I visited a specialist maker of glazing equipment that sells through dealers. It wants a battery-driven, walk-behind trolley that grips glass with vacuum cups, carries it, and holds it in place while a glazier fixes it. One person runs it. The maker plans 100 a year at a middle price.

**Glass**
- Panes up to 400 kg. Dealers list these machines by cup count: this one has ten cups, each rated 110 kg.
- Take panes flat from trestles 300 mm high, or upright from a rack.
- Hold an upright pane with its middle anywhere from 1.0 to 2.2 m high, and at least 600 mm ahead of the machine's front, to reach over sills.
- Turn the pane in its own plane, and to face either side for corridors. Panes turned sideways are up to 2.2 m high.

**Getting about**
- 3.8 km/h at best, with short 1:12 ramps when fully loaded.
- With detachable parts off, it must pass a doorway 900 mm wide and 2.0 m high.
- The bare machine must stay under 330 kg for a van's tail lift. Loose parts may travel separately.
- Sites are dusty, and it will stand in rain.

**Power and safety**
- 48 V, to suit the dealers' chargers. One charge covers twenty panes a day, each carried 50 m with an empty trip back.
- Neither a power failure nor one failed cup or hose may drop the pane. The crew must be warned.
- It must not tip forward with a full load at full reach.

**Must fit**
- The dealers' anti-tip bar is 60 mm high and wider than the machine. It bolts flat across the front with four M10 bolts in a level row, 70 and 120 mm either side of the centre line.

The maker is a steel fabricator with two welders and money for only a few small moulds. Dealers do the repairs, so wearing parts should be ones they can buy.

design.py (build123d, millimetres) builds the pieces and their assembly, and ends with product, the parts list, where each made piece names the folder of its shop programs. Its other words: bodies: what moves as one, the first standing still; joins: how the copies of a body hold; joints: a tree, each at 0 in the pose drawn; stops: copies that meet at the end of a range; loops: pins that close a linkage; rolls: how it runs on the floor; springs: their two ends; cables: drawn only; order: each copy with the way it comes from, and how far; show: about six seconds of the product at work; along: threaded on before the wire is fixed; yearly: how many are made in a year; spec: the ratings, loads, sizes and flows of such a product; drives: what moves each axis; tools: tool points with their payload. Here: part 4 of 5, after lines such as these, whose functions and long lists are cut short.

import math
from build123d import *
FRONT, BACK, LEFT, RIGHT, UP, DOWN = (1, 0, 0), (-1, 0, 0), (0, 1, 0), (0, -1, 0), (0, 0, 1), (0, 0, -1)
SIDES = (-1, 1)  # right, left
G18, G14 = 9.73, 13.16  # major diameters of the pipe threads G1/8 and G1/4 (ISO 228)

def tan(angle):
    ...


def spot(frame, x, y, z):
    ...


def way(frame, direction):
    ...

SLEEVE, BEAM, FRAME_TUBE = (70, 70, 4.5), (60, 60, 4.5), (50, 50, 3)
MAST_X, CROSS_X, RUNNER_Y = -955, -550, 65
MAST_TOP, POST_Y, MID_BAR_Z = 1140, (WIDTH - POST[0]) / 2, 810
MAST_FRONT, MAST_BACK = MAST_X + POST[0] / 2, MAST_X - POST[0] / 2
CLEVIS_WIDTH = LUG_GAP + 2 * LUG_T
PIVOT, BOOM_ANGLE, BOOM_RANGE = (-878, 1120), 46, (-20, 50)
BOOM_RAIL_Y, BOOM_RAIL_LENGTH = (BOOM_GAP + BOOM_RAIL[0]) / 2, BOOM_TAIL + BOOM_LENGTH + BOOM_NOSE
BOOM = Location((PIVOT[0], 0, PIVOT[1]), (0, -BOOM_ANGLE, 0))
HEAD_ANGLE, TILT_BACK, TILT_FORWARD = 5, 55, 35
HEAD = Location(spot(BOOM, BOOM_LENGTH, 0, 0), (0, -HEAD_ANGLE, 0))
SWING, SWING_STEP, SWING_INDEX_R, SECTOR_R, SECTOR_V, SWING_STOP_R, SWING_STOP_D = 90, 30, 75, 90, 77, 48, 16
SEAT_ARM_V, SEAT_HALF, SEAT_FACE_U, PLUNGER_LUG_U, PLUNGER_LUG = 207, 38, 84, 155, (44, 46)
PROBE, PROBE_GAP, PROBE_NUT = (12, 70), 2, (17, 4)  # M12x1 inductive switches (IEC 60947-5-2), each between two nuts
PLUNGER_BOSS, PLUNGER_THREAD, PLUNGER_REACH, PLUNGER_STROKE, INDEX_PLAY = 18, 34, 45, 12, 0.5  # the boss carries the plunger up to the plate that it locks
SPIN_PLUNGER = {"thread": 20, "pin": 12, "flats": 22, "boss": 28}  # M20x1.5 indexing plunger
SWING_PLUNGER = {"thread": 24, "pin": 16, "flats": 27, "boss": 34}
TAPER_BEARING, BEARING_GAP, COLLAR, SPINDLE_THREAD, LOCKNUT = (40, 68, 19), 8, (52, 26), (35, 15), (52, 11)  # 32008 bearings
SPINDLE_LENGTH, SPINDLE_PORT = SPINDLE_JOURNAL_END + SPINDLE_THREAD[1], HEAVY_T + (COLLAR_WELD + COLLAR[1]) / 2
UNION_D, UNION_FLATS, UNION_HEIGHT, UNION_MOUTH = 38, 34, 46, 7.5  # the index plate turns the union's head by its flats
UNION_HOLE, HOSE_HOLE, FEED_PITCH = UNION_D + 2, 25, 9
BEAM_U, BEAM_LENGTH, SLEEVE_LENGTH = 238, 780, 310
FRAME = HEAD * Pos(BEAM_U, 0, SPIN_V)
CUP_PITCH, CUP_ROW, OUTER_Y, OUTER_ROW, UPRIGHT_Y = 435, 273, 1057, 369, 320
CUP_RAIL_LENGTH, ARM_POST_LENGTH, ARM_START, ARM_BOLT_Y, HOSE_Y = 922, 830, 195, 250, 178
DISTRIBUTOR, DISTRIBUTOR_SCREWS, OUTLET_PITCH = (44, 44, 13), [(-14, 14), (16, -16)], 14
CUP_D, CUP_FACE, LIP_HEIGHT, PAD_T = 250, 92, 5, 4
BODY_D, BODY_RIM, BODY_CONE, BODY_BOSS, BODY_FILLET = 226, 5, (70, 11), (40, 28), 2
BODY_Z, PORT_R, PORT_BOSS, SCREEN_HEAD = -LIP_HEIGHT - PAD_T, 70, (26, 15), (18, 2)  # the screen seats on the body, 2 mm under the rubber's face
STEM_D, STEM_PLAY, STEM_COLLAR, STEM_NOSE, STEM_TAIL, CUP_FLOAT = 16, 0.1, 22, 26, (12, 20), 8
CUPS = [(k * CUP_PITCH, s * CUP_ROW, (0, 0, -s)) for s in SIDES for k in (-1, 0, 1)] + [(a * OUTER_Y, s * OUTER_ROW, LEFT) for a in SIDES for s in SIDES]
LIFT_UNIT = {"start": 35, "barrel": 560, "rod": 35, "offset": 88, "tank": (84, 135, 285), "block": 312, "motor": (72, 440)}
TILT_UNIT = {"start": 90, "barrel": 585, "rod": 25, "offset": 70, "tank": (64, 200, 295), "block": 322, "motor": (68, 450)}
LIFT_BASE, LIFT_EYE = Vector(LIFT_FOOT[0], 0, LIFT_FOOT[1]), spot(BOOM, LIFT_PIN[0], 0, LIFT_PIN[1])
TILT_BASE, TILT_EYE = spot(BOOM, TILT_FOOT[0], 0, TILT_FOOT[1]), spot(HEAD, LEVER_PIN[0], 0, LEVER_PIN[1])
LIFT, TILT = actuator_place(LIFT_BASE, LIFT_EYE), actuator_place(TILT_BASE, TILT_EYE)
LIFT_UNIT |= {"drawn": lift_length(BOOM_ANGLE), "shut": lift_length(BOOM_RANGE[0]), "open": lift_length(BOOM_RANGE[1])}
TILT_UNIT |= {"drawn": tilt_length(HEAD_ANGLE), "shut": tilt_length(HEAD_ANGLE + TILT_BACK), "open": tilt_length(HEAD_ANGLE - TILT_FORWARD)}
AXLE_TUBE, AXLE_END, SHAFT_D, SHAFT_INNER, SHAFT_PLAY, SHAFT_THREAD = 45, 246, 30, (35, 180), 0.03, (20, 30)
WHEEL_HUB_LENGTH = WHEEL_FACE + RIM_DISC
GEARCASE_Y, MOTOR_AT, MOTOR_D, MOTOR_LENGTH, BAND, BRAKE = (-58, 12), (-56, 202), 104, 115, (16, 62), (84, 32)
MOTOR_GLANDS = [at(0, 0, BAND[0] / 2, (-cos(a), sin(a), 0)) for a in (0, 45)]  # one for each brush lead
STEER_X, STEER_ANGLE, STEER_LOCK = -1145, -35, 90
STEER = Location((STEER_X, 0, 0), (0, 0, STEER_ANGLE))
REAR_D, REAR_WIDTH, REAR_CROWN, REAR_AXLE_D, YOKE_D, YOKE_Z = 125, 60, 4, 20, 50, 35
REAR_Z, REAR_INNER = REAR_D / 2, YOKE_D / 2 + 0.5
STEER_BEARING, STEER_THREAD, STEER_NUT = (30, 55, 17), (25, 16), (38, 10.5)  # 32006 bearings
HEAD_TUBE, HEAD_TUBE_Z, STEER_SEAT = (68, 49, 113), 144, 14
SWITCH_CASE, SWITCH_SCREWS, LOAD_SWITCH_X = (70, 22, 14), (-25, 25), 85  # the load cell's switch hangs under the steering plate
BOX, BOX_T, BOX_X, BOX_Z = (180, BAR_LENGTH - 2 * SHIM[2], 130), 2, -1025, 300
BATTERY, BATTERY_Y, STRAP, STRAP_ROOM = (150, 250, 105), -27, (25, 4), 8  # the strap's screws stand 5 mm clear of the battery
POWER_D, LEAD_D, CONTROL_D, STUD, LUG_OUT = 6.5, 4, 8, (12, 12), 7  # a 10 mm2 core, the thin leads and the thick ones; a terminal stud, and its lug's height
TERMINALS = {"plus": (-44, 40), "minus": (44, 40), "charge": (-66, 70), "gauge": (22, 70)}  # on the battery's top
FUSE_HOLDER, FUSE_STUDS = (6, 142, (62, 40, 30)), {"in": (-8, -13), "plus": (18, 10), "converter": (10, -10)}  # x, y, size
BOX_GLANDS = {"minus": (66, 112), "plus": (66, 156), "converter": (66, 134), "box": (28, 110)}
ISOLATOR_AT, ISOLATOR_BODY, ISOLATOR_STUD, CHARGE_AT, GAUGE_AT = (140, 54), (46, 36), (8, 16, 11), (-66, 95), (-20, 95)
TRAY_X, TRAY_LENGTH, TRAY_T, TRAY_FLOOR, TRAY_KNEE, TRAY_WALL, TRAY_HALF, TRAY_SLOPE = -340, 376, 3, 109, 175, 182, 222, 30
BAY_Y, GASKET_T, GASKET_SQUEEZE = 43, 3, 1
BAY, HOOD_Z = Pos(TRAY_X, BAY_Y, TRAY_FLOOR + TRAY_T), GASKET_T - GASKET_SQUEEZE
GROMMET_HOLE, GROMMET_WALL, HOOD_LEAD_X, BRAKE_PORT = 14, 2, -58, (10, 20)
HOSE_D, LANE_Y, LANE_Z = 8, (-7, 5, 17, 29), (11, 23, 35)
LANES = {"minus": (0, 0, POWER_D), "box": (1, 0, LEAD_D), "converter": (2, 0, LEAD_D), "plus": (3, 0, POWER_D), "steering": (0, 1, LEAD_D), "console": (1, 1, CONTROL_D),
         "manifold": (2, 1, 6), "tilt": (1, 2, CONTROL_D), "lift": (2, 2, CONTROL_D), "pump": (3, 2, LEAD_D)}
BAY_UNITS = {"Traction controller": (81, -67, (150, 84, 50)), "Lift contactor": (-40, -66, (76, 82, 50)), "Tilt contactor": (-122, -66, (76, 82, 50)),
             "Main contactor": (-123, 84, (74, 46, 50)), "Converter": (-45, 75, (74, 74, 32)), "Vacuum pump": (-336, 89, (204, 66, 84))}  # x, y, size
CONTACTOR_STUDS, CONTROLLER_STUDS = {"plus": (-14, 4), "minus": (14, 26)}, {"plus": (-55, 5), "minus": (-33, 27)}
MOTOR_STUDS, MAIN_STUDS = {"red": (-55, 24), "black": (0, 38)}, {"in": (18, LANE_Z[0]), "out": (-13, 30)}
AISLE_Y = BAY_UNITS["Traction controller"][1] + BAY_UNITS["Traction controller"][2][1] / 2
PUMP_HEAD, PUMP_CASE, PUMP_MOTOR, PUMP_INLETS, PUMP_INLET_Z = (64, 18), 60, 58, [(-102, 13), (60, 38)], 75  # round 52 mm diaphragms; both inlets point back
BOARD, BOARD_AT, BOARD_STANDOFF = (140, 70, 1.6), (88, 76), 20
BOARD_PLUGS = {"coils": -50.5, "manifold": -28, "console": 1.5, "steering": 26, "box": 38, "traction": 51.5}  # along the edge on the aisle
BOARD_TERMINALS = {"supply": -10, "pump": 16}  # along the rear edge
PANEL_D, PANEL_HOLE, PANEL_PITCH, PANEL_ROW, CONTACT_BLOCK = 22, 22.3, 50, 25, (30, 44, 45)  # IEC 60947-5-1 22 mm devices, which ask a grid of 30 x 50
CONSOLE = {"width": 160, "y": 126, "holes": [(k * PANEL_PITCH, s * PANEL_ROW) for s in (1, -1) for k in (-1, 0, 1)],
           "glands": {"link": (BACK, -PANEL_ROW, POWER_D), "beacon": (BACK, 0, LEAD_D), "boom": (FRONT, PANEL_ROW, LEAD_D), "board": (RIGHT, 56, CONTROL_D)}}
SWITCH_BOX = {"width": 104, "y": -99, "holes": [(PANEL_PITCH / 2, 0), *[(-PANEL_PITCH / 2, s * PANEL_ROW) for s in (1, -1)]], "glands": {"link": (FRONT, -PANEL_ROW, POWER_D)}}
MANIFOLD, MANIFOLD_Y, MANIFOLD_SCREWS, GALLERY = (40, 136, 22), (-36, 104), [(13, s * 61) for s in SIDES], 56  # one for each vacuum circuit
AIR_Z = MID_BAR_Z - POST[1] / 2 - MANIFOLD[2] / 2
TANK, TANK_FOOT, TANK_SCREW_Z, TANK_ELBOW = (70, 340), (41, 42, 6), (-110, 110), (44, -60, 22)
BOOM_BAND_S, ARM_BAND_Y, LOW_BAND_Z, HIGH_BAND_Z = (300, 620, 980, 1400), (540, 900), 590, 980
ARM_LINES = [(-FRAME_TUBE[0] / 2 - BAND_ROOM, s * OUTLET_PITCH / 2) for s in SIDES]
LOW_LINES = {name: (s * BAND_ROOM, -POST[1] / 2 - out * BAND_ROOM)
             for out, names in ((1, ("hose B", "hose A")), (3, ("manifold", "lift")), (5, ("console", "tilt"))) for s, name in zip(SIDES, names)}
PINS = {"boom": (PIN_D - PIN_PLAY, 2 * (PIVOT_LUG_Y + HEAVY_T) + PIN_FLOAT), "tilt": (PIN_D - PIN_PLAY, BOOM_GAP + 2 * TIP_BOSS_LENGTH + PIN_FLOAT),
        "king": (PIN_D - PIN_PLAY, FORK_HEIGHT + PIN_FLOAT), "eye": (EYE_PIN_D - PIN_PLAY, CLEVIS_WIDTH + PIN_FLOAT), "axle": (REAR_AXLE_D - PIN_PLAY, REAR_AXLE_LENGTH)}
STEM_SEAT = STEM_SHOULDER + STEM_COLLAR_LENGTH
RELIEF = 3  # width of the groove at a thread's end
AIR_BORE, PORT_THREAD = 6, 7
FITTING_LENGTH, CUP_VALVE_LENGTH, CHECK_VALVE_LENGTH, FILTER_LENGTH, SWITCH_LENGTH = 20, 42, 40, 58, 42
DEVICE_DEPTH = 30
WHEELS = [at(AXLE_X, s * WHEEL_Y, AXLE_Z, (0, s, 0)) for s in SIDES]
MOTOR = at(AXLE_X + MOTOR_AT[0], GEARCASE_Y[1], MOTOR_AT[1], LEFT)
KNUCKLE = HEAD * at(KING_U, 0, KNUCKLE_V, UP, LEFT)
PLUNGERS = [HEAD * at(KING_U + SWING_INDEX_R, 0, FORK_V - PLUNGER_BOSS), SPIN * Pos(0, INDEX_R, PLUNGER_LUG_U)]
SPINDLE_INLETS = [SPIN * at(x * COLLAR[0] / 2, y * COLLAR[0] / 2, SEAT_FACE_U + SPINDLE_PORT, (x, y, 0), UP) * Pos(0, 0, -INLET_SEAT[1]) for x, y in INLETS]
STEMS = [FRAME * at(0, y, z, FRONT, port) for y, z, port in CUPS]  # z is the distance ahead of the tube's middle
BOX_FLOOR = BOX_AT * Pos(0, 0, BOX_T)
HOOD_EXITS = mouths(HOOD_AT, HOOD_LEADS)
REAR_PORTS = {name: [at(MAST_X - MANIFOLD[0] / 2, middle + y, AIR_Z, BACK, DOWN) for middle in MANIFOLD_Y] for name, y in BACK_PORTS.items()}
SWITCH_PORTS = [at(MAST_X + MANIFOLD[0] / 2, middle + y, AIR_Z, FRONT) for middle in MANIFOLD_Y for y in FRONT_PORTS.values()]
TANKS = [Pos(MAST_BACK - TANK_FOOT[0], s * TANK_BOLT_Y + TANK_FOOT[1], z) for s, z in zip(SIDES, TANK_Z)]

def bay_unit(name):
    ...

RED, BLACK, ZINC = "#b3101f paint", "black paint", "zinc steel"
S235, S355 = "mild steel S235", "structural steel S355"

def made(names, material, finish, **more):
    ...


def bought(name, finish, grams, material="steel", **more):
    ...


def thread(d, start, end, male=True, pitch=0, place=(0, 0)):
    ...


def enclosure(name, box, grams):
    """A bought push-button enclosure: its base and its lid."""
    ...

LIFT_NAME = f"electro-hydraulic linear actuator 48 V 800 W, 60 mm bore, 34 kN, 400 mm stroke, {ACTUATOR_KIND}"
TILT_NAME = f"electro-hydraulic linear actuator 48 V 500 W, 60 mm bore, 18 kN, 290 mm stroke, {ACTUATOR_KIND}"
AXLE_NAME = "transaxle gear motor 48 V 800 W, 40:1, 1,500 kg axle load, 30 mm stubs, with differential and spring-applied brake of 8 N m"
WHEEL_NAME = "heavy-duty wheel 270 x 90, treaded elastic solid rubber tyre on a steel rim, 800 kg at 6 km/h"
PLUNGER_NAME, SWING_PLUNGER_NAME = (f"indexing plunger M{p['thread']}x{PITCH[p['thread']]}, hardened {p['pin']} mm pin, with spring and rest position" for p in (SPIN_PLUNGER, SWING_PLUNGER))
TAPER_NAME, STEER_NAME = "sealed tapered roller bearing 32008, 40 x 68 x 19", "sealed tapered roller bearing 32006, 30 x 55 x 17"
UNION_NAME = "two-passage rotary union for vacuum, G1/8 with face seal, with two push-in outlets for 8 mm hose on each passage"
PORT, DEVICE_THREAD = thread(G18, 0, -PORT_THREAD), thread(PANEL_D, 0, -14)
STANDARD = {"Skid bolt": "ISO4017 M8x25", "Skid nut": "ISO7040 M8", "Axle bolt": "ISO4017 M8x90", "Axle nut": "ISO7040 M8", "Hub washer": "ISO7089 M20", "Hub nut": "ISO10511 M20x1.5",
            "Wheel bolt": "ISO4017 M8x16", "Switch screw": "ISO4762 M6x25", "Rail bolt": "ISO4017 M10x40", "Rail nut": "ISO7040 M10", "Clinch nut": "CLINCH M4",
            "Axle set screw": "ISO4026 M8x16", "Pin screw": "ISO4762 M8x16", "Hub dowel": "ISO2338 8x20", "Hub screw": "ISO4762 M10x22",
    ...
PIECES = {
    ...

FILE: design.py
    **made("Foot lug, Pivot lug, Boom rail, Boom rung, Boom tie, Root tube, Tip boss, Lift lug, Tilt lug, Pivot tube, Tilt cheek, Fork back, Fork floor, Fork top, Swing sector, Seat arm, "
           "Seat face, Plunger lug, Plunger boss, Swing plunger boss, Swing stop, Spindle", S355, RED),
    **made("Battery box, Battery lid", "steel DC01", RED),
    **made("Wheel hub, Spin hub", "steel C45", RED),
    **made("Steering yoke", "steel C45", "blackened steel"),
    **made("Skid", S355, "dark grey paint"),
    **made("Clamp plate, End washer, Battery strap, Box shim, Bay tray", S235, ZINC),
    **made("Boom pin, Tilt pin, Kingpin, Actuator pin, Rear axle", "hardened shaft steel", "chrome"),
    "Pivot bush": bought("flanged bronze bush 30 x 38 x 30, with a flange 44 x 4", "bronze", 127, "phosphor bronze"),  # its bore is made wide, and closes to the size drawn when it is pressed in
    **made("Cup stem", "steel C45", ZINC, threads=thread(STEM_D, STEM_SEAT + STEM_NOSE, STEM_SEAT + RELIEF) + thread(STEM_TAIL[0], 0, STEM_TAIL[1] - RELIEF)),
    **made("Cup spring", "stainless steel 304", "stainless steel"),
    **made("Cup body", "aluminium A356", BLACK, threads=thread(STEM_D, BODY_BOSS[1], 0, False)),
    **made("Cup pad", "rubber EPDM", "#3d434d rubber"),
    **made("Cup cover", "fabric", "#2492de fabric"),
    **made("Battery pad, Cover gasket, Tunnel grommet", "foam", "black foam"),
    **made("Bay cover", "ABS", "#c9c7c4 plastic"),
    **made("Manifold", "aluminium 6061-T6", BLACK),
    **made("Relay board", "FR4", "green plastic"),
    **{name: {"bought": size, "finish": ZINC} for name, size in STANDARD.items()},
    "Mast plug": bought("ribbed tube plug 50 x 50 for 5 mm wall", "black plastic", 18, "LDPE"),
    "Frame plug": bought("ribbed tube plug 50 x 50 for 3 mm wall", "black plastic", 18, "LDPE"),
    "Socket plug": bought("ribbed tube plug 60 x 60 for 3 mm wall", "black plastic", 24, "LDPE"),
    "Axle housing": bought(AXLE_NAME, BLACK, 8500, "aluminium"),
    "Axle motor": bought(AXLE_NAME, BLACK, 6500),
    "Motor band": bought(AXLE_NAME, "aluminium", 200, "aluminium"),
    "Half shaft": bought(AXLE_NAME, "steel", 1700, threads=thread(SHAFT_THREAD[0], WHEEL_HUB_LENGTH - 1 + SHAFT_THREAD[1], WHEEL_HUB_LENGTH - 1)),
    "Wheel key": bought("parallel key DIN 6885 B 8 x 7 x 40", "steel", 18),
    "Wheel rim": bought(WHEEL_NAME, RED, 900),
    "Tyre": bought(WHEEL_NAME, "#202022 rubber", 3600, "rubber"),
    "Column bush": bought("flanged plain bearing 22 x 24 x 27", "black plastic", 3, "acetal"),
    "Steering dowel": bought("slotted spring pin ISO 8752 8 x 70", "blackened steel", 16, "spring steel"),
    **{f"{place} cable tie": bought("cable tie 5 x 300", "red plastic", 2, "PA6", flexible=True) for place in ("Boom", "Arm", "Lower", "Upper")},
    "Column plug": bought("ribbed round tube plug 22 for 2.5 mm wall", "red plastic", 2, "LDPE"),
    "Steering cone": bought(STEER_NAME, "steel", 115),
    "Steering cup": bought(STEER_NAME, "steel", 55),
    "Steering nut": bought("self-locking shaft nut GUK M25x1.5", "steel", 40, threads=thread(STEER_THREAD[0], 0, STEER_NUT[1], False)),
    "Load cell": bought("through-hole load cell 30 x 58 x 14, 10 kN, IP67, with its lead", "stainless steel", 170, "stainless steel"),
    "Load switch": bought("load cell amplifier with limit output, IP67, 12 V 0.5 W, output 0.2 A, with a port for a second switch", "aluminium", 70, "aluminium"),
    "Boom switch": bought("inclination switch, IP67, 12 V 0.2 W, output 1 A, with a port for a second switch", "black plastic", 50, "PBT"),
    **{f"{name} switch": bought("inductive switch M12x1, 4 mm range, IP67, 12 V 0.1 W, output 0.2 A, normally open", "chrome", 35, "brass", threads=thread(PROBE[0], 0, PROBE[1] - 4, pitch=1))
       for name in ("Steering", "Swing")},
    "Switch nut": bought("thin nut M12x1", "chrome", 4, "brass", threads=thread(PROBE[0], 0, PROBE_NUT[1], False, 1)),
    "Alarm beacon": bought("sounder with flashing LED beacon, 100 dB at 1 m, IP65, 7 to 28 V, 0.6 W", "#e08a1e plastic", 90, "PC"),
    **enclosure("Console", CONSOLE, (290, 130)), **enclosure("Switch box", SWITCH_BOX, (220, 95)),
    "Right grip": bought("rubber grip for 12 mm bar, black", "black rubber", 10, "rubber"),
    "Left grip": bought("rubber grip for 12 mm bar, grey", "#8a8d90 rubber", 10, "rubber"),
    "Rear wheel": bought("polyurethane wheel 125 x 60 with roller bearings, 20 mm bore, 600 kg", "black rubber", 1900, "polyurethane"),
    "Grease nipple": bought("grease nipple DIN 71412 A M6", ZINC, 3, threads=thread(6, 0, -4)),
    **{f"{unit} {part}": bought(name, finish, grams * share, material) for unit, name, share in (("Lift", LIFT_NAME, 1), ("Tilt", TILT_NAME, 0.8)) for part, finish, grams, material in (
        ("barrel", BLACK, 5400, "steel"), ("gland", "steel", 100, "steel"), ("reservoir", BLACK, 1500, "steel"), ("pump block", "aluminium", 800, "aluminium"),
        ("motor", BLACK, 2400, "steel"), ("rod", "chrome", 5800, "steel"))},
    "Plunger body": bought(PLUNGER_NAME, "blackened steel", 70, threads=thread(SPIN_PLUNGER["thread"], PLUNGER_THREAD, 0)),
    "Plunger pin": bought(PLUNGER_NAME, RED, 60),
    "Swing plunger body": bought(SWING_PLUNGER_NAME, "blackened steel", 115, threads=thread(SWING_PLUNGER["thread"], PLUNGER_THREAD, 0)),
    "Swing plunger pin": bought(SWING_PLUNGER_NAME, RED, 95),
    "Bearing cone": bought(TAPER_NAME, "steel", 180),
    "Bearing cup": bought(TAPER_NAME, "steel", 90),
    "Spindle locknut": bought("self-locking shaft nut GUK M35x1.5", "steel", 85, threads=thread(SPINDLE_THREAD[0], 0, LOCKNUT[1], False)),
    "Union stem": bought(UNION_NAME, "brass", 130, "brass", threads=PORT),
    "Union head": bought(UNION_NAME, "aluminium", 70, "aluminium"),
    "Hose fitting": bought("push-in fitting G1/8 for 8 mm hose", "brass", 14, "brass", threads=PORT),
    "Port plug": bought("hexagon socket plug DIN 906 G1/8", "brass", 4, "brass", threads=PORT),
    "Distributor": bought("stacking push-in manifold, one inlet and three outlets for 8 mm hose", "black plastic", 25, "PBT"),
    "Distributor tee": bought("stacking push-in manifold, one inlet and two outlets for 8 mm hose", "black plastic", 25, "PBT"),
    "Cup screen": bought("suction cup filter screen G1/4", "stainless steel", 7, "stainless steel", threads=thread(G14, 0, -6)),
    "Cup valve": bought("mini ball valve G1/4 with push-in for 8 mm hose", "brass", 50, "brass", threads=thread(G14, 0, -PORT_THREAD)),
    "Vacuum filter": bought("vacuum filter G1/8, 40 micron, with water trap bowl, push-in for 8 mm hose", "black plastic", 45, "PC", threads=PORT),
    "Check valve": bought("check valve G1/8, push-in for 8 mm hose", "black plastic", 25, "PBT", threads=PORT),
    "Vacuum gauge": bought("vacuum gauge 40 mm, G1/8, 0 to -100 kPa", "black plastic", 55, "ABS", threads=PORT),
    "Vacuum switch": bought("diaphragm vacuum switch G1/8, adjustable -20 to -90 kPa, normally closed, 12 V 2 A", "black plastic", 50, "PA6", threads=PORT),
    "Cup vacuum switch": bought("vacuum switch G1/8 with two set points, -5 and -75 kPa, two changeover contacts 12 V 1 A", "black plastic", 55, "PA6", threads=PORT),
    "Release valve": bought("3/2 double-solenoid valve for vacuum, bistable, 12 V 5 W, with base seals", "black plastic", 190, "aluminium"),
    "Reserve tank": bought("aluminium air reservoir 1.1 L with feet", BLACK, 750, "aluminium"),
    "Vacuum pump": bought("twin-head diaphragm vacuum pump 12 V 45 W, 2 x 16 L/min, to -88 kPa, brushless, IP55", BLACK, 1900, "aluminium"),
    "Battery": bought("lithium-ion battery pack 48 V 30 Ah, 60 A continuous, 250 x 150 x 105, with BMS protection and thermistor", "black plastic", 8000, "ABS"),
    "Battery buffer": bought("EPDM foam tube 6 x 20, 105 long", "black foam", 5, "foam"),
    "Main contactor": bought("DC contactor 48 V 80 A, coil 12 V 5 W", "black plastic", 400, "PBT"),
    "Fuse holder": bought("two-way fuse holder with a 60 A and a 5 A fuse, 58 V", "black plastic", 100, "PA6"),
    "Isolator": bought("battery isolator switch 48 V 75 A, 22 mm neck, two M8 studs", "red plastic", 170, "PA6", threads=thread(PANEL_D, 14, 0)),
    "Charging socket": bought("panel charging socket 48 V 5 A, 22 mm, with a 7.5 A fuse in its lead", "black plastic", 25, "PA6", threads=DEVICE_THREAD),
    "Traction controller": bought("DC motor controller 48 V 60 A peak, with 5 kOhm throttle input, ramp, enable and fast-speed inputs and brake output", "aluminium", 650, "aluminium"),
    "Reversing contactor": bought("reversing contactor pair 48 V 40 A with 30 A fuse, coils 12 V 3 W", "black plastic", 550, "PBT"),
    "Converter": bought("DC-DC converter 48 V to 12 V 10 A, potted", "aluminium", 280, "aluminium"),
    "Board spacer": bought("nylon spacer 3.2 x 6 x 20", "white plastic", 0.5, "PA6"),
    **{f"{name} grommet": bought(f"sealing grommet, IP67, for {d} mm cable and a 14 mm hole in 2 mm sheet", "black rubber", 1, "rubber")
       for name, d in (("Box", POWER_D), ("Lead", LEAD_D), ("Console", CONTROL_D))},
    "Travel lever": bought("22 mm proportional joystick, one axis, 5 kOhm, spring return, with off-centre contact 24 V 1 A", "black plastic", 40, "PA6", threads=DEVICE_THREAD),
    "Lever switch": bought("22 mm joystick switch, two ways, spring return, with a contact closed at centre, 24 V 3 A", "black plastic", 35, "PA6", threads=DEVICE_THREAD),
    "Key switch": bought("22 mm key switch, off, on and spring-return override, 24 V 3 A", "chrome", 50, "PA6", threads=DEVICE_THREAD),
    "Stop button": bought("22 mm emergency stop button, latching, normally closed, 24 V 3 A", "red plastic", 50, "PA6", threads=DEVICE_THREAD),
    "Release button": bought("22 mm push button 24 V 3 A", "yellow plastic", 30, "PA6", threads=DEVICE_THREAD),
    "Suction button": bought("22 mm push button, flush, 24 V 3 A", "green plastic", 30, "PA6", threads=DEVICE_THREAD),
    "Warning plate": bought("printed self-adhesive plate 148 x 18 x 1, WIPE GLASS DRY. NEVER GRIP OR CARRY GLASS IN RAIN", "yellow plastic", 3, "PC"),
    "Alarm lamp": bought("22 mm LED indicator 12 V 0.3 W", "red plastic", 20, "PC", threads=DEVICE_THREAD),
    "Battery gauge": bought("22 mm battery gauge 48 V 0.3 W, with a contact 12 V 1 A that opens under 20 % charge", "green plastic", 20, "PC", threads=DEVICE_THREAD),
    "Contact block": bought("clip-on holder with contact blocks for 22 mm devices, 30 x 44, 24 V 3 A", "black plastic", 25, "PA6"),
    "Panel nut": bought("ring nut M22x1", "black plastic", 2, "PA6", threads=thread(PANEL_D, 0, 6, False)),
}


def of(name, *numbers):
    return [f"{name}-{k}" for k in numbers]


def every(name, count):
    return of(name, *range(1, count + 1))


def ones(names):
    return [f"{name}-1" for name in names.split(", ")]


def pin_ends(*numbers):
    return of("End washer", *numbers) + of("Pin screw", *numbers)


CUP_NUMBERS, COVERED = range(1, len(CUPS) + 1), {k + 6: k for k in range(1, 5)}
POWER_PACK = {unit: ones(f"{unit} barrel, {unit} gland, {unit} reservoir, {unit} pump block, {unit} motor") for unit in ("Lift", "Tilt")}
BODIES = {
    "chassis": ["Side rail-1"],
    **{f"{side} wheel": [f"{name}-{k}" for name in ("Half shaft", "Wheel key", "Wheel hub", "Hub washer", "Hub nut", "Wheel rim", "Tyre")] + of("Wheel bolt", *range(4 * k - 3, 4 * k + 1))
       for k, side in ((1, "right"), (2, "left"))},
    "steering": ones("Steering yoke, Load cell, Steering nut, Steering column, Column plug, Steering dowel, Handle bar, Right grip, Left grip, Rear axle, Axle set screw")
    + every("Steering cone", 2) + every("Handle gusset", 2) + pin_ends(15, 16),
    "right rear wheel": ["Rear wheel-1"], "left rear wheel": ["Rear wheel-2"],
    "boom": [*every("Boom rail", 2), *every("Boom cap", 2), *every("Boom tail", 2), *every("Boom cable tie", 4), *every("Boom rung", 4), *every("Tip boss", 2), *every("Lift lug", 2), *every("Tilt lug", 2),
             *of("Pivot bush", 1, 2), *of("Actuator pin", 2, 3), *ones("Boom tie, Root tube, Grease nipple, Tilt pin, Boom switch"), *of("Switch screw", 3, 4), *pin_ends(3, 4, 9, 10, 11, 12)],
    "lift barrel": POWER_PACK["Lift"], "lift rod": ["Lift rod-1"], "tilt barrel": POWER_PACK["Tilt"], "tilt rod": ["Tilt rod-1"],
    "tilt bracket": [*ones("Pivot tube, Fork back, Fork floor, Fork top, Swing stop, Swing plunger boss, Kingpin, Swing plunger body"), *every("Tilt cheek", 2), *of("Pivot bush", 3, 4),
                     "Grease nipple-2", "Actuator pin-4", "Swing switch-1", *of("Switch nut", 3, 4), *pin_ends(5, 6, 13, 14)],
    "swing seat": [*ones("Swing sector, Seat arm, Seat face, Plunger lug, Spindle, Spindle locknut, Union stem, Plunger boss, Plunger body"), "Pivot tube-2", "Grease nipple-3",
                   *every("Hose fitting", 2), *of("Pivot bush", 5, 6), *every("Bearing cone", 2)],
    "swing plunger": ["Swing plunger pin-1"], "spin plunger": ["Plunger pin-1"],
    "cup frame": [*ones("Spin hub, Union head, Index plate, Beam sleeve, Main beam"), *[copy for name, count in (
        ("Bearing cup", 2), ("Hub dowel", 2), ("Hub screw", 4), ("Frame upright", 4), ("Cup rail", 2), ("Extension arm", 2), ("Arm post", 2), ("Arm bolt", 2), ("Arm nut", 2), ("Frame plug", 8),
        ("Distributor", 2), ("Distributor tee", 2), ("Distributor screw", 4), ("Arm cable tie", 4), ("Stem guide", 10), ("Cup spring", 10)) for copy in every(name, count)]],
    **{f"cup {k}": [f"{name}-{k}" for name in ("Cup stem", "Stem washer", "Stem nut", "Cup body", "Cup pad", "Cup screen", "Cup valve")] + (of("Cup cover", COVERED[k]) if k in COVERED else [])
       for k in CUP_NUMBERS},
}


def joined(how, *pairs):
    """Each pair is a copy and the copies that it is joined to."""
    return [[first, other, how] for first, others in pairs for other in others]


# MIG fillet welds, made in jigs before the coat
JOINS = joined(
    "weld",
    *[(f"Side rail-{k}", ["Front socket-1", "Cross tube-1", "Cross tube-2", f"Stub foot-{k}", f"Rack side-{k}", f"{side} post-1", f"Brace-{k}", f"Skid plate-{k}", f"Rail cap-{k}"]) for k, side in ((1, "Right"), (2, "Left"))],
    *[(f"Deck runner-{k}", ["Cross tube-1", "Cross tube-2", "Foot block-1"]) for k in (1, 2)], ("Foot block-1", every("Foot lug", 2) + every("Foot cap", 2)), ("Rack end-1", every("Rack cap", 2)),
    *[(bar, every("Rack side", 2) + every("Rack slat", 2)) for bar in ones("Rack end, Rack cross bar")],
    *[(f"{side} post-1", ["Top bar-1", "Upper bar-1", "Middle bar-1", f"Mast gusset-{k}", f"Brace-{k}", f"Pivot lug-{k}"]) for k, side in ((1, "Right"), (2, "Left"))],
    ("Top bar-1", [*every("Pivot lug", 2), "Guide arm-1"]), ("Middle bar-1", every("Mast gusset", 2)), ("Guide arm-1", ["Column guide-1"]),
    ("Steering plate-1", ["Cross tube-1", "Rack cross bar-1", "Head tube-1", *every("Steering stop", 2)]), ("Head tube-1", ["Switch lug-1"]),
    ("Steering column-1", ["Handle bar-1", *every("Handle gusset", 2)]), ("Handle bar-1", every("Handle gusset", 2)),
    *[(f"Boom rail-{k}", [*every("Boom rung", 4), "Boom tie-1", "Root tube-1", f"Tip boss-{k}", f"Boom cap-{k}", f"Boom tail-{k}"]) for k in (1, 2)],
    ("Boom rung-1", every("Lift lug", 2)), ("Boom rung-2", every("Tilt lug", 2)), ("Boom tie-1", every("Tilt lug", 2)),
    *[(f"Tilt cheek-{k}", ones("Pivot tube, Fork back, Fork floor")) for k in (1, 2)], ("Fork back-1", ones("Fork floor, Fork top")), ("Fork floor-1", ones("Swing stop, Swing plunger boss")),
    ("Pivot tube-2", ones("Swing sector, Seat arm")), ("Seat face-1", ones("Swing sector, Seat arm, Spindle")), ("Plunger lug-1", ones("Seat arm, Plunger boss")),
    ("Beam sleeve-1", ones("Index plate, Main beam")), ("Main beam-1", every("Frame upright", 4)),
    ("Cup rail-1", of("Frame upright", 1, 2) + of("Stem guide", 1, 2, 3)), ("Cup rail-2", of("Frame upright", 3, 4) + of("Stem guide", 4, 5, 6)),
    ("Arm post-1", ["Extension arm-1", *of("Stem guide", 7, 8)]), ("Arm post-2", ["Extension arm-2", *of("Stem guide", 9, 10)]),
) + joined(
    "press",
    ("Top bar-1", every("Mast plug", 2)), ("Guide arm-1", ["Mast plug-3"]), ("Front socket-1", every("Socket plug", 2)), ("Steering column-1", ["Column plug-1"]),
    ("Cup rail-1", of("Frame plug", 1, 3)), ("Cup rail-2", of("Frame plug", 2, 4)), ("Arm post-1", of("Frame plug", 5, 7)), ("Arm post-2", of("Frame plug", 6, 8)),
    ("Root tube-1", of("Pivot bush", 1, 2)), ("Pivot tube-1", of("Pivot bush", 3, 4)), ("Pivot tube-2", of("Pivot bush", 5, 6)), ("Column guide-1", ["Column bush-1"]),
    ("Head tube-1", every("Steering cup", 2)), ("Steering yoke-1", ["Steering dowel-1"]), ("Handle bar-1", ones("Right grip, Left grip")),
    ("Battery box-1", every("Clinch nut", 4)), ("Spin hub-1", every("Bearing cup", 2) + every("Hub dowel", 2)),
)
CONSOLE_DEVICES = [*ones("Travel lever"), *every("Lever switch", 2), *ones("Suction button, Alarm lamp, Release button")]
SWITCH_BOX_DEVICES = [*ones("Stop button, Key switch"), "Release button-2"]
JOINS += joined("snap", ("Battery box-1", every("Box grommet", 2) + every("Lead grommet", 2)), ("Bay cover-1", [*of("Box grommet", 3, 4), "Lead grommet-3"]),
                ("Console-1", ["Box grommet-5", *of("Lead grommet", 4, 5), "Console grommet-1"]), ("Switch box-1", ["Box grommet-6"]),
                *[(device, [f"Contact block-{k}"]) for k, device in enumerate(CONSOLE_DEVICES + SWITCH_BOX_DEVICES, 1)])
JOINS += joined("snap", *[(f"Cup body-{k}", [f"Cup cover-{n}"]) for k, n in COVERED.items()])  # an elastic hem that is stretched over the rim
JOINS += joined("glue", *[(f"Cup body-{k}", [f"Cup pad-{k}"]) for k in CUP_NUMBERS], ("Battery box-1", every("Battery pad", 2)), ("Cover gasket-1", ["Bay tray-1", *every("Tunnel grommet", 2)]),
                ("Console lid-1", ["Warning plate-1"]))
JOINS += joined("tie", ("Boom rail-2", every("Boom cable tie", 4)), ("Left post-1", ones("Lower cable tie, Upper cable tie")),
                *[(f"Extension arm-{k}", of("Arm cable tie", 2 * k - 1, 2 * k)) for k in (1, 2)])


# ================================================================ joints
def joint(name, kind, on, moves, point, axis, **more):
    return {"name": name, "type": kind, "on": on, "moves": moves, "at": list(point), "axis": list(axis), **more}


def stroke(unit):
    return [unit["shut"] - unit["drawn"], unit["open"] - unit["drawn"]]


OUT, HEAD_UP = way(HEAD, FRONT), way(HEAD, UP)
JOINTS = [
    *[joint(f"{side} drive", "hinge", "chassis", f"{side} wheel", wheel.position, LEFT) for side, wheel in zip(("right", "left"), WHEELS)],
    # The crowned wheels swivel on small patches; with ballast and no pane they are steered on the move.
    joint("steer", "hinge", "chassis", "steering", (STEER_X, 0, HEAD_TUBE_Z), UP, range=[s * STEER_LOCK - STEER_ANGLE for s in SIDES], holds_by="hand"),
    *[joint(f"{side} rear roll", "hinge", "steering", f"{side} rear wheel", spot(STEER, 0, s * (REAR_INNER + REAR_WIDTH / 2), REAR_Z), way(STEER, LEFT)) for s, side in zip(SIDES, ("right", "left"))],
    joint("lift", "hinge", "chassis", "boom", BOOM.position, RIGHT, range=[angle - BOOM_ANGLE for angle in BOOM_RANGE]),
    joint("lift foot", "hinge", "chassis", "lift barrel", LIFT_BASE, RIGHT),
    joint("lift stroke", "slide", "lift barrel", "lift rod", LIFT_EYE, way(LIFT, UP), range=stroke(LIFT_UNIT)),
    joint("tilt", "hinge", "boom", "tilt bracket", HEAD.position, RIGHT, range=[-TILT_FORWARD, TILT_BACK]),
    joint("tilt foot", "hinge", "boom", "tilt barrel", TILT_BASE, RIGHT),
    joint("tilt stroke", "slide", "tilt barrel", "tilt rod", TILT_EYE, way(TILT, UP), range=stroke(TILT_UNIT)),
    # Swing and spin are unlocked only with the pane upright and centred, when its weight has no moment about either.
    joint("swing lock", "slide", "tilt bracket", "swing plunger", PLUNGERS[0].position, -HEAD_UP, range=[0, PLUNGER_STROKE], holds_by=ones("Swing plunger pin, Swing plunger body")),
    joint("swing", "hinge", "tilt bracket", "swing seat", KNUCKLE.position, HEAD_UP, range=[-SWING, SWING], after={"swing lock": PLUNGER_STROKE}, holds_by=ones("Swing plunger pin, Swing sector")),
    joint("spin lock", "slide", "swing seat", "spin plunger", PLUNGERS[1].position, -OUT, range=[0, PLUNGER_STROKE], holds_by=ones("Plunger pin, Plunger body")),
    joint("spin", "hinge", "swing seat", "cup frame", FRAME.position, OUT, after={"spin lock": PLUNGER_STROKE}, holds_by=ones("Plunger pin, Index plate")),
    *[joint(f"cup {k} float", "slide", "cup frame", f"cup {k}", stem.position, -OUT, range=[0, CUP_FLOAT]) for k, stem in zip(CUP_NUMBERS, STEMS)],
]
STOPS = [
    *[{"joint": "steer", "at": s * STEER_LOCK - STEER_ANGLE, "between": ["Steering dowel-1", f"Steering stop-{k}"]} for s, k in ((1, 1), (-1, 2))],
    *[{"joint": "swing", "at": s * SWING, "between": ["Swing sector-1", "Swing stop-1"]} for s in SIDES],
    *[{"joint": f"{name} lock", "at": end, "between": ones(f"{plunger} pin, {plunger} body")} for name, plunger in (("swing", "Swing plunger"), ("spin", "Plunger")) for end in (0, PLUNGER_STROKE)],
    *[{"joint": f"cup {k} float", "at": end, "between": [f"{name}-{k}", f"Stem guide-{k}"]} for k in CUP_NUMBERS for end, name in ((0, "Stem washer"), (CUP_FLOAT, "Cup stem"))],
]


# ================================================================ order of assembly
def put(copies, direction=None, travel=60, **more):
    step = {"put": [copies] if isinstance(copies, str) else list(copies), **more}
    return step | {"from": list(direction), "travel": travel} if direction else step


def group(name, *steps):
    return {"group": name, "steps": list(steps)}


def both(name, travel, first=1, frame=Location()):
    """The right copy from the right, the left one from the left."""
    return [put(f"{name}-{first + k}", way(frame, side), travel) for k, side in enumerate((RIGHT, LEFT))]


def in_turn(names, numbers, direction, travel):
    return [put(of(name, *numbers), direction, travel) for name in names.split(", ")]


def pinned(copy, first_end, length, frame=Location()):
    return [put(copy, way(frame, RIGHT), length + 10), *in_turn("End washer, Pin screw", [first_end], way(frame, LEFT), 25), *in_turn("End washer, Pin screw", [first_end + 1], way(frame, RIGHT), 25)]


ABOVE_BOOM = way(BOOM, UP)
ORDER = [
    # chassis weldment
    put("Cross tube-1"), put(every("Deck runner", 2), FRONT), put("Cross tube-2", FRONT), *both("Side rail", 60), put("Front socket-1", FRONT),
    put(every("Rail cap", 2), BACK, 10), put(every("Rack side", 2), BACK), put("Rack cross bar-1", UP), put(every("Rack slat", 2), UP), put("Rack end-1", BACK),
    put("Rack cap-1", LEFT, 10), put("Rack cap-2", RIGHT, 10),
    put("Steering plate-1", UP), put("Head tube-1", UP, 60), put("Switch lug-1", BACK, 10), put(every("Steering stop", 2), UP), put(every("Stub foot", 2) + every("Skid plate", 2), DOWN),
    group("foot", put("Foot block-1"), put("Foot cap-1", LEFT, 10), put("Foot cap-2", RIGHT, 10), put(every("Foot lug", 2), UP)),  # its lugs are reamed before it goes in
    put("@foot", UP), put(ones("Right post, Left post"), UP), put(ones("Middle bar, Upper bar"), BACK), put("Top bar-1", UP),
    put(every("Brace", 2) + every("Pivot lug", 2) + every("Mast gusset", 2), FRONT), put("Guide arm-1", BACK), put("Column guide-1", UP),
    # the other weldments
    group("boom", put("Boom rail-1"), put([*every("Boom rung", 4), "Boom tie-1"], LEFT), put("Boom rail-2", LEFT), put("Root tube-1", RIGHT, 330), *both("Tip boss", 50),
          put(every("Lift lug", 2), -ABOVE_BOOM), put(every("Tilt lug", 2), ABOVE_BOOM), put(every("Boom tail", 2), way(BOOM, BACK), 10), put(every("Boom cap", 2), way(BOOM, FRONT), 10),
          put("Pivot bush-1", LEFT, 40), put("Pivot bush-2", RIGHT, 40), put("Grease nipple-1", way(BOOM, FRONT), 15), put("Boom switch-1", LEFT, 15), put(of("Switch screw", 3, 4), LEFT, 30)),
    group("tilt bracket", put("Pivot tube-1"), *both("Tilt cheek", 70), put("Fork back-1", OUT), put(ones("Fork floor, Fork top"), OUT),
          put("Swing stop-1", HEAD_UP, 20), put("Swing plunger boss-1", -HEAD_UP, 20),
          put("Pivot bush-3", LEFT, 40), put("Pivot bush-4", RIGHT, 40), put("Grease nipple-2", -HEAD_UP, 15),
          put("Swing switch-1", OUT, 55), put("Switch nut-3", -OUT, 45), put("Switch nut-4", OUT, 25)),
    group("swing seat", put("Seat face-1"), put("Spindle-1", OUT), put("Swing sector-1", -HEAD_UP), put("Seat arm-1", HEAD_UP), put("Pivot tube-2", HEAD_UP, 160), put("Plunger lug-1", HEAD_UP),
          put("Plunger boss-1", OUT, 20), put("Pivot bush-5", -HEAD_UP, 40), put(ones("Plunger body, Plunger pin"), -OUT, 50), put("Pivot bush-6", HEAD_UP, 40), put("Grease nipple-3", LEFT, 15),
          *[put(f"Hose fitting-{k}", way(inlet, UP), 15) for k, inlet in enumerate(SPINDLE_INLETS, 1)]),
    group("cup frame", put("Beam sleeve-1"), put("Index plate-1", -OUT), put("Main beam-1", LEFT, 560), put(of("Frame upright", 1, 2), -HEAD_UP), put(of("Frame upright", 3, 4), HEAD_UP),
          put("Cup rail-1", -HEAD_UP), put("Cup rail-2", HEAD_UP), put(every("Stem guide", 6), -OUT),
          put(of("Frame plug", 1, 2), RIGHT, 20), put(of("Frame plug", 3, 4), LEFT, 20), *in_turn("Distributor, Distributor tee", (1, 2), -OUT, 20), put(every("Distributor screw", 4), -OUT, 35)),
    *[group(f"arm {k}", put(f"Arm post-{k}"), put(f"Extension arm-{k}", side), put(of("Stem guide", 5 + 2 * k, 6 + 2 * k), -OUT),
            put(f"Frame plug-{4 + k}", -HEAD_UP, 20), put(f"Frame plug-{6 + k}", HEAD_UP, 20)) for k, side in ((1, LEFT), (2, RIGHT))],
    group("handle", put("Steering column-1"), put("Handle bar-1", way(STEER, LEFT), 90), put(every("Handle gusset", 2), DOWN, 20),
          put("Right grip-1", way(STEER, RIGHT)), put("Left grip-1", way(STEER, LEFT)), put("Column plug-1", UP, 10)),
    # running gear
    *both("Mast plug", 20), *both("Socket plug", 20), put("Mast plug-3", BACK, 20), put(every("Skid", 2), DOWN, 20), put(every("Skid bolt", 4), UP, 30), put(every("Skid nut", 4), DOWN, 20),
    *[step for k, side in ((1, RIGHT), (2, LEFT)) for step in (
        group(f"rail bolt {k}", put(f"Rail bolt-{k}"), put(f"Rail nut-{k}", -Vector(side), 30)), put(f"@rail bolt {k}", side, 20))],
    put(ones("Axle housing, Axle motor, Motor band") + every("Half shaft", 2), DOWN, 130), put(every("Clamp plate", 2), UP), put(every("Axle bolt", 8), DOWN, 100), put(every("Axle nut", 8), UP, 25),
    put(every("Wheel key", 2), FRONT, 15), *both("Wheel hub", 95), *both("Hub washer", 35), *both("Hub nut", 35),
    *[step for k, side in ((1, RIGHT), (2, LEFT)) for step in (put([f"Wheel rim-{k}", f"Tyre-{k}"], side, 100), put(of("Wheel bolt", *range(4 * k - 3, 4 * k + 1)), side, 45))],
    put(ones("Steering cone, Steering cup"), DOWN, 25), put(["Steering cone-2", "Steering cup-2"], UP, 25),
    group("yoke", put("Steering yoke-1"), put("Load cell-1", UP, 215)), put("@yoke", DOWN, 205), put(ones("Steering nut, Column bush"), UP, 65),
    put("Load switch-1", DOWN, 20), put(every("Switch screw", 2), DOWN, 30),
    group("steering switch", put("Steering switch-1"), put("Switch nut-1", DOWN, 20)), put("@steering switch", UP, 20), put("Switch nut-2", DOWN, 12),
    put("Rear axle-1", way(STEER, RIGHT), 120), put("Axle set screw-1", DOWN, 20), *both("Rear wheel", 65, frame=STEER), *pinned("Rear axle-1", 15, 0, STEER)[1:],
    # controls, battery and vacuum
    group("bay", put("Bay tray-1"), put([*ones("Traction controller, Main contactor, Converter, Vacuum pump, Cover gasket"), *every("Reversing contactor", 2), *every("Board spacer", 5)], UP),
          put(ones("Relay board, Tunnel grommet"), UP), put("Tunnel grommet-2", UP, 50), put(every("Module screw", 12) + every("Board screw", 5), UP, 90), put("Bay cover-1", UP, 75), put([*every("Cover screw", 12), "Box grommet-3"], UP, 15),
          put(["Box grommet-4", "Lead grommet-3"], way(HOOD_EXITS[1], UP), 10)),
    put("@bay", DOWN, 90), put(every("Tray screw", 5), DOWN, 15),
    group("battery box", put("Battery box-1"), put(every("Box grommet", 2) + every("Lead grommet", 2) + every("Clinch nut", 2), DOWN, 10), put(of("Clinch nut", 3, 4), FRONT, 10),
          put("Isolator-1", path=[[35, 0, 0], [0, 0, 105]]), put("Panel nut-10", BACK, 35), put("Fuse holder-1", UP, 135), put(of("Module screw", 13, 14), UP, 135),
          put(ones("Charging socket, Battery gauge"), LEFT, 35), put(of("Panel nut", 11, 12), RIGHT, 32)),
    put("@battery box", path=[[0, 0, 20], [-70, 0, 0]]), put(every("Box shim", 2), FRONT, 45),
    *[put(of("Box screw", k, k + 1), path=[[0, y, 0], [-20, 0, 0], [0, 0, 135]]) for k, y in ((1, 12), (3, -12))],
    put(every("Battery pad", 2), UP, 135), put("Battery-1", UP, 135), put(every("Battery buffer", 2), UP, 135), put("Battery strap-1", UP, 30),
    put(every("Strap screw", 2), UP, 140), put(every("Strap nut", 2), DOWN, 15), put("Battery lid-1", UP), put(every("Lid screw", 2), BACK, 12),
    group("console", put("Console-1"), put(["Box grommet-5", "Lead grommet-4"], RIGHT, 10), put("Lead grommet-5", LEFT, 10), put("Console grommet-1", DOWN, 10)),
    group("switch box", put("Switch box-1"), put("Box grommet-6", LEFT, 10)),
    put("@console", BACK, 20), put("@switch box", BACK, 20), put(every("Console screw", 4), BACK, 15), put("Alarm beacon-1", UP, 15), put(of("Console screw", 5, 6), UP, 15),
    group("console lid", put("Console lid-1"), put("Warning plate-1", BACK, 10), put(CONSOLE_DEVICES, BACK, 35), *in_turn("Panel nut, Contact block", range(1, 7), FRONT, 30)),
    group("switch box lid", put("Switch box lid-1"), put(SWITCH_BOX_DEVICES, BACK, 35), *in_turn("Panel nut, Contact block", (7, 8, 9), FRONT, 30)),
    put("@console lid", BACK, 35), put("@switch box lid", BACK, 35), put(every("Console lid screw", 8), BACK, 30),
    *[step for k in (1, 2) for step in (
        group(f"manifold {k}", put(f"Manifold-{k}"), *both("Port plug", 15, 2 * k - 1), put(f"Vacuum filter-{k}", BACK, 15), put([f"Check valve-{k}", f"Hose fitting-{k + 2}", f"Vacuum gauge-{k}"], BACK, 15),
              put([f"Vacuum switch-{k}", f"Cup vacuum switch-{k}"], FRONT, 15), put(f"Release valve-{k}", DOWN, 15), put(of("Valve screw", 2 * k - 1, 2 * k), DOWN, 30)),
        put(f"@manifold {k}", DOWN, 30), put(of("Manifold screw", 2 * k - 1, 2 * k), DOWN, 35))],
    put(every("Reserve tank", 2), BACK, 30), put(every("Tank screw", 4), BACK, 75),
    put("@handle", UP, 1000), put("Steering dowel-1", way(STEER, BACK), 30),
    # boom and head
    put("@boom", FRONT, 80), *pinned("Boom pin-1", 1, PINS["boom"][1]),
    put([*POWER_PACK["Lift"], "Lift rod-1"], -way(LIFT, FRONT), 80), *pinned("Actuator pin-1", 7, CLEVIS_WIDTH), *pinned("Actuator pin-2", 9, CLEVIS_WIDTH),
    put("@tilt bracket", way(BOOM, FRONT), 100), *pinned("Tilt pin-1", 3, PINS["tilt"][1]),
    put([*POWER_PACK["Tilt"], "Tilt rod-1"], way(TILT, FRONT), 80), *pinned("Actuator pin-3", 11, CLEVIS_WIDTH), *pinned("Actuator pin-4", 13, CLEVIS_WIDTH),
    put("@swing seat", OUT, 120), put("Kingpin-1", HEAD_UP, 190), *in_turn("End washer, Pin screw", [6], HEAD_UP, 25), *in_turn("End washer, Pin screw", [5], -HEAD_UP, 25),
    put(ones("Swing plunger body, Swing plunger pin"), -HEAD_UP, 50),
    group("hub", put("Spin hub-1"), put(ones("Bearing cone, Bearing cup"), -OUT, 25), put(["Bearing cone-2", "Bearing cup-2", *every("Hub dowel", 2)], OUT, 50)),
    put("@hub", OUT, 70), put("Spindle locknut-1", OUT, 35), put(ones("Union stem, Union head"), OUT, 25),
    # The four feed hoses are plugged into the union's end and leak-tested here, in the open; they are drawn in through the beam's side holes as the frame goes on.
    put("@cup frame", OUT, 70), put(every("Hub screw", 4), -OUT, 25),
    # arms and cups
    put("@arm 1", RIGHT, 210), put("@arm 2", LEFT, 210), put(every("Arm bolt", 2), -HEAD_UP, 80), put(every("Arm nut", 2), HEAD_UP, 20),
    *[group(f"cup {k}", put(f"Cup body-{k}"), put(f"Cup pad-{k}", OUT, 15), put(f"Cup screen-{k}", OUT, 15), put([f"Cup valve-{k}", f"Cup stem-{k}"], -OUT, 30)) for k in CUP_NUMBERS],
    put(every("Cup spring", 10), OUT, 10), *[put(f"@cup {k}", OUT, 115) for k in CUP_NUMBERS], *in_turn("Stem washer, Stem nut", CUP_NUMBERS, -OUT, 25), put(every("Cup cover", 4), OUT, 50),
    put([*every("Boom cable tie", 4), *every("Arm cable tie", 4), *ones("Lower cable tie, Upper cable tie")], in_place="tied"),
]

# ================================================================ cables and hoses
# Supply rails
#   48 V, 1.4 kWh: battery > isolator > fuse holder. The charging socket and the battery gauge have fused ports of their own on the battery.
#     60 A fuse > main contactor > the three drives, 10 mm2. Travel is barred while lift or tilt runs, so the peak is the axle's 55 A and its brake.
#     5 A fuse > converter, 1.5 mm2. A blown drive fuse or a stop leaves it live.
#   12 V, 10 A: converter > relay board, with a 5 A fuse for the pump and a 3 A fuse for the controls.
#   11 V: supercapacitors on the board, which work beacon and lamp for 50 s if the 12 V fail with a pane on the cups.
# Drives
#   Axle motor, 21 A (55 A peak): traction controller, a red and a black lead of 10 mm2. Its brake, 0.5 A: the controller's brake output.
#   Lift motor, 22 A, and tilt motor, 14 A: one reversing contactor with a 30 A fuse each, two-core cables of 2.5 mm2. The holding valves are their brakes; a knob lowers by hand.
# Sensors, each live in its safe state, so that a broken wire stops the move
#   LOADED: the load cell's switch, while the steered wheels carry over 45 kg, whatever the ballast. FAST: the steering switch, within 10 degrees of straight; it is fed from LOW. Both by the steering cable.
#   LOW: the boom switch, while the boom is under 10 degrees. CENTRED: the swing switch. Both by the boom's cable to the console.
# Controls, all 12 V, by the console's 18-core cable to the relay board
#   Key switch and stop button, in series: the main contactor's coil, by the coils' cable. A stop cuts all three drives and drops the brake.
#   Travel lever: the controller's throttle, from a creep of 20 mm/s up to 1 km/h, or 3.8 km/h with FAST. Its enable passes the centre contacts of the other two levers.
#   Lift and tilt levers: the coils of the reversing contactors.
#   Suction button: the holding coils of both valves. Both release buttons, in series: their venting coils. Without power the valves stay as they are.
# Interlocks: three relays in series
#   K4 gives STABLE while LOADED. K2 passes it on while both cup switches read below -75 kPa and the gauge shows charge, or while both read empty. K5 passes it on as SAFE while LOW or CENTRED.
#   SAFE feeds raising, both ways of tilting, and travel. Lowering is fed from STABLE or LOW: a pane that is too heavy can be set down, but not lowered outward from above.
#   When any of the three drops, beacon and lamp are on. The key's override then feeds the lift lever alone.
# Vacuum: two circuits of five cups, each with its own pump head, check valve, tank, valve, gauge, filter, hose and union passage. Either holds twice the payload at -75 kPa.
#   No switch turns the pump off: whenever the isolator is on, either tank's switch runs it up to -80 kPa.
def run(d, finish, *legs, bend=0):
    """A cable through corners that are rounded off. Each leg is a body, a frame and corners in that frame."""
    corners = [(body, spot(frame, *p)) for body, frame, *points in legs for k, p in enumerate(points) if p not in points[:k]]
    ways = [b[1] - a[1] for a, b in zip(corners, corners[1:])]
    turns = [0, *[tan(a.get_angle(b) / 2) for a, b in zip(ways, ways[1:])], 0]
    through = [(*corners[0], ways[0])]
    for k in range(1, len(ways)):
        radius = min(bend or 4 * d, *[0.99 * ways[j].length / (turns[j] + turns[j + 1]) for j in (k - 1, k)])
        through += [(corners[k][0], corners[k][1] + leg.normalized() * s * radius * turns[k], leg) for s, leg in zip(SIDES, ways[k - 1:k + 1])]
    through.append((*corners[-1], ways[-1]))
    return {"d": d, "finish": finish, "through": [[body, list(point), list(along.normalized())] for body, point, along in through]}


def fixed(frame, *points):
    return ("chassis", frame, *points)


WORLD, RED_LEAD, BLACK_LEAD, BLUE_HOSE, BLACK_HOSE = Location(), "red plastic", "black rubber", "#2f62d0 plastic", "black plastic"
BOARD_EDGE, BOARD_BACK, PLUG_Z = BOARD_AT[1] - BOARD[1] / 2, BOARD_AT[0] - BOARD[0] / 2, BOARD_STANDOFF + BOARD[2] + 3
RISER_X, FAN, HOSE_BEND, SOCKET_DEPTH, HOSE_RISER_Y = MAST_FRONT + 7, (-765, -855, 83), 3 * HOSE_D, 6, 169


def plug(name):
    return BOARD_AT[0] + BOARD_PLUGS[name], BOARD_EDGE, PLUG_Z


def top_lug(unit, stud):
    x, y, size = unit
    return Vector(x + stud[0], y + stud[1], size[2] + LUG_OUT)


def side_lug(unit, stud):
    x, y, size = unit
    return Vector(x + stud[0], y - math.copysign(size[1] / 2 + LUG_OUT, y), stud[1])


def in_lane(name, *points, end=FAN[0]):
    """From a unit's terminal to the bay's aisle, along it, and out through the tunnel."""
    column, row, _ = LANES[name]
    return fixed(BAY, *points, *[(x, LANE_Y[column], LANE_Z[row]) for x in (tuple(points[-1])[0], end - TRAY_X)])


def riser(name, start, top):
    """Along its lane, to the left behind the pump, and up in front of the mast."""
    column, row, _ = LANES[name]
    x, y, z = RISER_X + LANE_Z[row] - LANE_Z[0], BAY_Y + LANE_Y[column] + FAN[2], BAY.position.Z + LANE_Z[row]
    return in_lane(name, *start), fixed(WORLD, (FAN[1], y, z), (x, y, z), (x, y, top))


def into_box(name, start, *points, under=(240, 275)):
    x, y = BOX_GLANDS[name]
    return *riser(name, start, under[0]), fixed(WORLD, (BOX_X + x, y, under[1])), fixed(BOX_FLOOR, (x, y, tuple(points[0])[2]), *points)


def over(point, z):
    return point.X, point.Y, z


def on_post(line, *heights):
    return fixed(WORLD, *[(MAST_X + line[0], POST_Y + line[1], z) for z in heights])


def up_the_mast(name, start, top):
    """Past the battery box, and through the lower cable tie."""
    return *riser(name, [start], 450), on_post(LOW_LINES[name], LOW_BAND_Z - 25, top)


def on_boom(line, start, end):
    return ("boom", BOOM, *[(s, BOOM_RAIL_Y + line[0], line[1]) for s in (start, end)])


def into_port(port, length, lead=HOSE_BEND):
    return fixed(port, (0, 0, length + lead), (0, 0, length - SOCKET_DEPTH))


def out_of_port(port, length, lead=HOSE_BEND):
    return fixed(port, (0, 0, length - SOCKET_DEPTH), (0, 0, length + lead))


def from_contactor(name):
    return BAY_UNITS[f"{name.title()} contactor"][0] + 14, AISLE_Y, LANE_Z[LANES[name][1]]


def coil_link(*ends):
    """From the top of one contactor to the next."""
    (a, b), z = ends, BAY_UNITS["Main contactor"][2][2]
    return run(LEAD_D, BLACK_LEAD, fixed(BAY, (*a, z), (*a, z + 13), (*b, z + 13), (*b, z)))


def loom(panel, holes, a, b):
    """From one contact block to the next."""
    start, end = Vector(holes[a]), Vector(holes[b])
    inset, depth = (end - start).normalized() * 10, CONTACT_BLOCK[2]
    return run(2, BLACK_LEAD, fixed(panel, *[(p.X, p.Y, depth + out) for p, out in ((start + inset, 0), (start + inset, 10), (end - inset, 10), (end - inset, 0))]))


def pump_hose(k, name, *corners):
    """From the pump's head, up the mast, to the check valve."""
    check, (x, y), level = REAR_PORTS["check"][k], PUMP_INLETS[k], 724
    return run(HOSE_D, BLACK_HOSE, fixed(bay_unit("Vacuum pump"), (x + SOCKET_DEPTH, y, PUMP_INLET_Z)), fixed(WORLD, *corners, (*corners[-1][:2], 450)), on_post(LOW_LINES[name], LOW_BAND_Z - 25, level),
               fixed(check, (AIR_Z - level, 0, CHECK_VALVE_LENGTH + HOSE_BEND)), into_port(check, CHECK_VALVE_LENGTH), bend=HOSE_BEND)


def cup_hoses(s):
    """One side's five cups: three hang on one circuit's distributor and two on the other's, so that both circuits reach over the whole frame."""
    layers = [-BEAM[0] / 2 - (k + 0.5) * DISTRIBUTOR[2] for k in (0, 1)]
    mouth, valve = DISTRIBUTOR[0] / 2 - SOCKET_DEPTH, CUP_FACE + BODY_Z - PORT_BOSS[1] - CUP_VALVE_LENGTH + SOCKET_DEPTH
    for k, (y, z, port) in zip(CUP_NUMBERS, CUPS):
        if (y or z) * s < 0:
            continue
        up, py, pz = math.copysign(1, z), y + PORT_R * port[1], z + PORT_R * port[2]
        back = layers[bool(y) and (up == s) == (abs(y) < OUTER_Y)]
        if port[1]:
            lie, level = ARM_LINES[up > 0]
            way_back = [(back, y, z - up * 45), (lie, y, level), (lie, s * (ARM_BAND_Y[0] - 35), level), (back, s * (BEAM_LENGTH / 2 + 20), level), (back, s * (UPRIGHT_Y + mouth), level)]
        else:
            down = s * (UPRIGHT_Y + (OUTLET_PITCH if y else -OUTLET_PITCH) / 2)
            way_back = [(back, y + math.copysign(45, down - y), z), (back, down, z), (back, down, up * mouth)]
        yield run(HOSE_D, BLACK_HOSE, (f"cup {k}", FRAME, (valve, py, pz)), ("cup frame", FRAME, (back, py, pz), *way_back))
    end = SEAT_FACE_U + SPINDLE_LENGTH + UNION_HEIGHT - BEAM_U
    for back, up in zip(layers, (s, -s)):
        inside, wall, z = end + HOSE_BEND, -(BEAM[0] - BEAM[2]) / 2, up * FEED_PITCH / 2
        yield run(HOSE_D, BLACK_HOSE, ("cup frame", FRAME, *[(x, s * UNION_MOUTH, up * UNION_MOUTH) for x in (end - SOCKET_DEPTH, inside)],
                                       *[(x, s * (HOSE_Y + 0.8 * (wall - x)), z) for x in (inside, back)], (back, s * (UPRIGHT_Y - mouth), z)), bend=HOSE_BEND)


LOOP_Z, SWITCH_X, BEHIND_MAST = 1925, MAST_X + MANIFOLD[0] / 2 + SWITCH_LENGTH - 12, MAST_BACK - 10
SWITCH_Y = [port.position.Y for port in SWITCH_PORTS]
LIFT_GLAND = (LIFT_UNIT["offset"], -LIFT_UNIT["motor"][0] / 2 - 8, LIFT_UNIT["motor"][1] - 22)
TILT_GLAND = (TILT_UNIT["offset"], -TILT_UNIT["motor"][0] / 2 - 8, TILT_UNIT["motor"][1] - 22)
TANK_MOUTHS = [tank * Pos(-TANK_ELBOW[0], 0, TANK_ELBOW[1]) for tank in TANKS]
BATTERY_LUGS, FUSE_LUGS = {name: Vector(*p, BATTERY[2] + LUG_OUT) for name, p in TERMINALS.items()}, {name: top_lug(FUSE_HOLDER, p) for name, p in FUSE_STUDS.items()}
ISOLATOR_LUGS = [Vector(BOX_T - BOX[0] / 2 + ISOLATOR_BODY[1] + ISOLATOR_STUD[1] / 2, ISOLATOR_AT[0] + s * ISOLATOR_STUD[2], ISOLATOR_AT[1] - BOX_T) for s in SIDES]  # out, in
CHARGE_TAIL, GAUGE_TAIL = (Vector(x, BOX[1] / 2 - DEVICE_DEPTH, z - BOX_T) for x, z in (CHARGE_AT, GAUGE_AT))
BUS = {pole: [*[top_lug(BAY_UNITS[f"{name} contactor"], CONTACTOR_STUDS[pole]) for name in ("Tilt", "Lift")], top_lug(BAY_UNITS["Traction controller"], stud)] for pole, stud in CONTROLLER_STUDS.items()}
MAIN_LUGS, MOTOR_LUGS = ({name: side_lug(BAY_UNITS[unit], stud) for name, stud in studs.items()} for unit, studs in (("Main contactor", MAIN_STUDS), ("Traction controller", MOTOR_STUDS)))
BUS_Z, PUMP_Z, GLAND_END = BUS["plus"][0].Z, BAY.position.Z + PUMP_INLET_Z, MOTOR_D / 2 + 8
SWITCH_END, SWITCH_SIDE, SWITCH_MID = (size / 2 for size in SWITCH_CASE)
CABLES = [
    # in the battery box: battery to isolator and fuses; charging socket; gauge
    run(POWER_D, RED_LEAD, fixed(BOX_FLOOR, BATTERY_LUGS["plus"], over(ISOLATOR_LUGS[1], BATTERY_LUGS["plus"].Z), ISOLATOR_LUGS[1])),
    run(POWER_D, RED_LEAD, fixed(BOX_FLOOR, ISOLATOR_LUGS[0], over(ISOLATOR_LUGS[0], 100), over(FUSE_LUGS["in"], 100), FUSE_LUGS["in"])),
    run(LEAD_D, BLACK_LEAD, fixed(BOX_FLOOR, BATTERY_LUGS["charge"], BATTERY_LUGS["charge"] + (0, 38, 0), CHARGE_TAIL - (0, 14, 0), CHARGE_TAIL)),
    run(LEAD_D, BLACK_LEAD, fixed(BOX_FLOOR, BATTERY_LUGS["gauge"], (TERMINALS["gauge"][0], 146, BATTERY_LUGS["gauge"].Z), GAUGE_TAIL + (8, 5, 3))),
    # bay to battery box
    run(POWER_D, RED_LEAD, *into_box("plus", [MAIN_LUGS["in"]], over(FUSE_LUGS["plus"], 84), FUSE_LUGS["plus"])),
    run(POWER_D, BLACK_LEAD, *into_box("minus", [BUS["minus"][2], *[(BUS["minus"][2].X, AISLE_Y + 11, z) for z in (BUS_Z, LANE_Z[0])], (15, LANE_Y[0], LANE_Z[0])], BATTERY_LUGS["minus"])),
    run(LEAD_D, RED_LEAD, *into_box("converter", [(BAY_UNITS["Converter"][0], BAY_UNITS["Converter"][1] - BAY_UNITS["Converter"][2][1] / 2, LANE_Z[0])], over(FUSE_LUGS["converter"], 66), FUSE_LUGS["converter"])),
    run(LEAD_D, BLACK_LEAD, *into_box("box", [plug("box")], (22, 146, 88), GAUGE_TAIL + (8, 5, -3), under=(230, 245))),
    # in the bay: 48 V from unit to unit; the converter's return; the coils; the board's supply; throttle; pump
    run(POWER_D, RED_LEAD, fixed(BAY, MAIN_LUGS["out"], over(MAIN_LUGS["out"], BUS_Z), BUS["plus"][0])),
    *[run(POWER_D, lead, fixed(BAY, *BUS[pole][k:k + 2])) for pole, lead in (("plus", RED_LEAD), ("minus", BLACK_LEAD)) for k in (0, 1)],
    run(LEAD_D, BLACK_LEAD, fixed(BAY, *[(BUS["minus"][1].X, 48, z) for z in (BAY_UNITS["Converter"][2][2], BUS_Z)], BUS["minus"][1])),
    run(LEAD_D, BLACK_LEAD, fixed(BAY, plug("coils"), *[(plug("coils")[0], BOARD_EDGE - 13, z) for z in (PLUG_Z, 50)], (-10, -8, 45), (-10, AISLE_Y, 45))),
    coil_link((-60, -88), (-104, -88)), coil_link((-95, -30), (-95, 78)),
    run(LEAD_D, BLACK_LEAD, fixed(BAY, *[(x, BOARD_AT[1] + BOARD_TERMINALS["supply"], PLUG_Z) for x in (BOARD_BACK, BAY_UNITS["Converter"][0] + BAY_UNITS["Converter"][2][0] / 2)])),
    run(LEAD_D, BLACK_LEAD, fixed(BAY, plug("traction"), (plug("traction")[0], AISLE_Y, PLUG_Z))),
    run(LEAD_D, RED_LEAD, in_lane("pump", *[(x, BOARD_AT[1] + BOARD_TERMINALS["pump"], PLUG_Z) for x in (BOARD_BACK, 4)], (4, 66, LANE_Z[2]), end=TRAY_X + BAY_UNITS["Vacuum pump"][0]),
        fixed(bay_unit("Vacuum pump"), (0, -PUMP_MOTOR / 2 - 6, LANE_Z[2]))),
    # axle motor and brake
    run(POWER_D, RED_LEAD, fixed(BAY, MOTOR_LUGS["red"], *[(HOOD_LEAD_X, MOTOR_LUGS["red"].Y, z) for z in (MOTOR_LUGS["red"].Z, 86)]),
        fixed(WORLD, (-352, 24, 252), (-300, 22, 268), (-240, 20, 246)), fixed(MOTOR * MOTOR_GLANDS[0], (0, 0, GLAND_END + 28), (0, 0, GLAND_END)), bend=45),
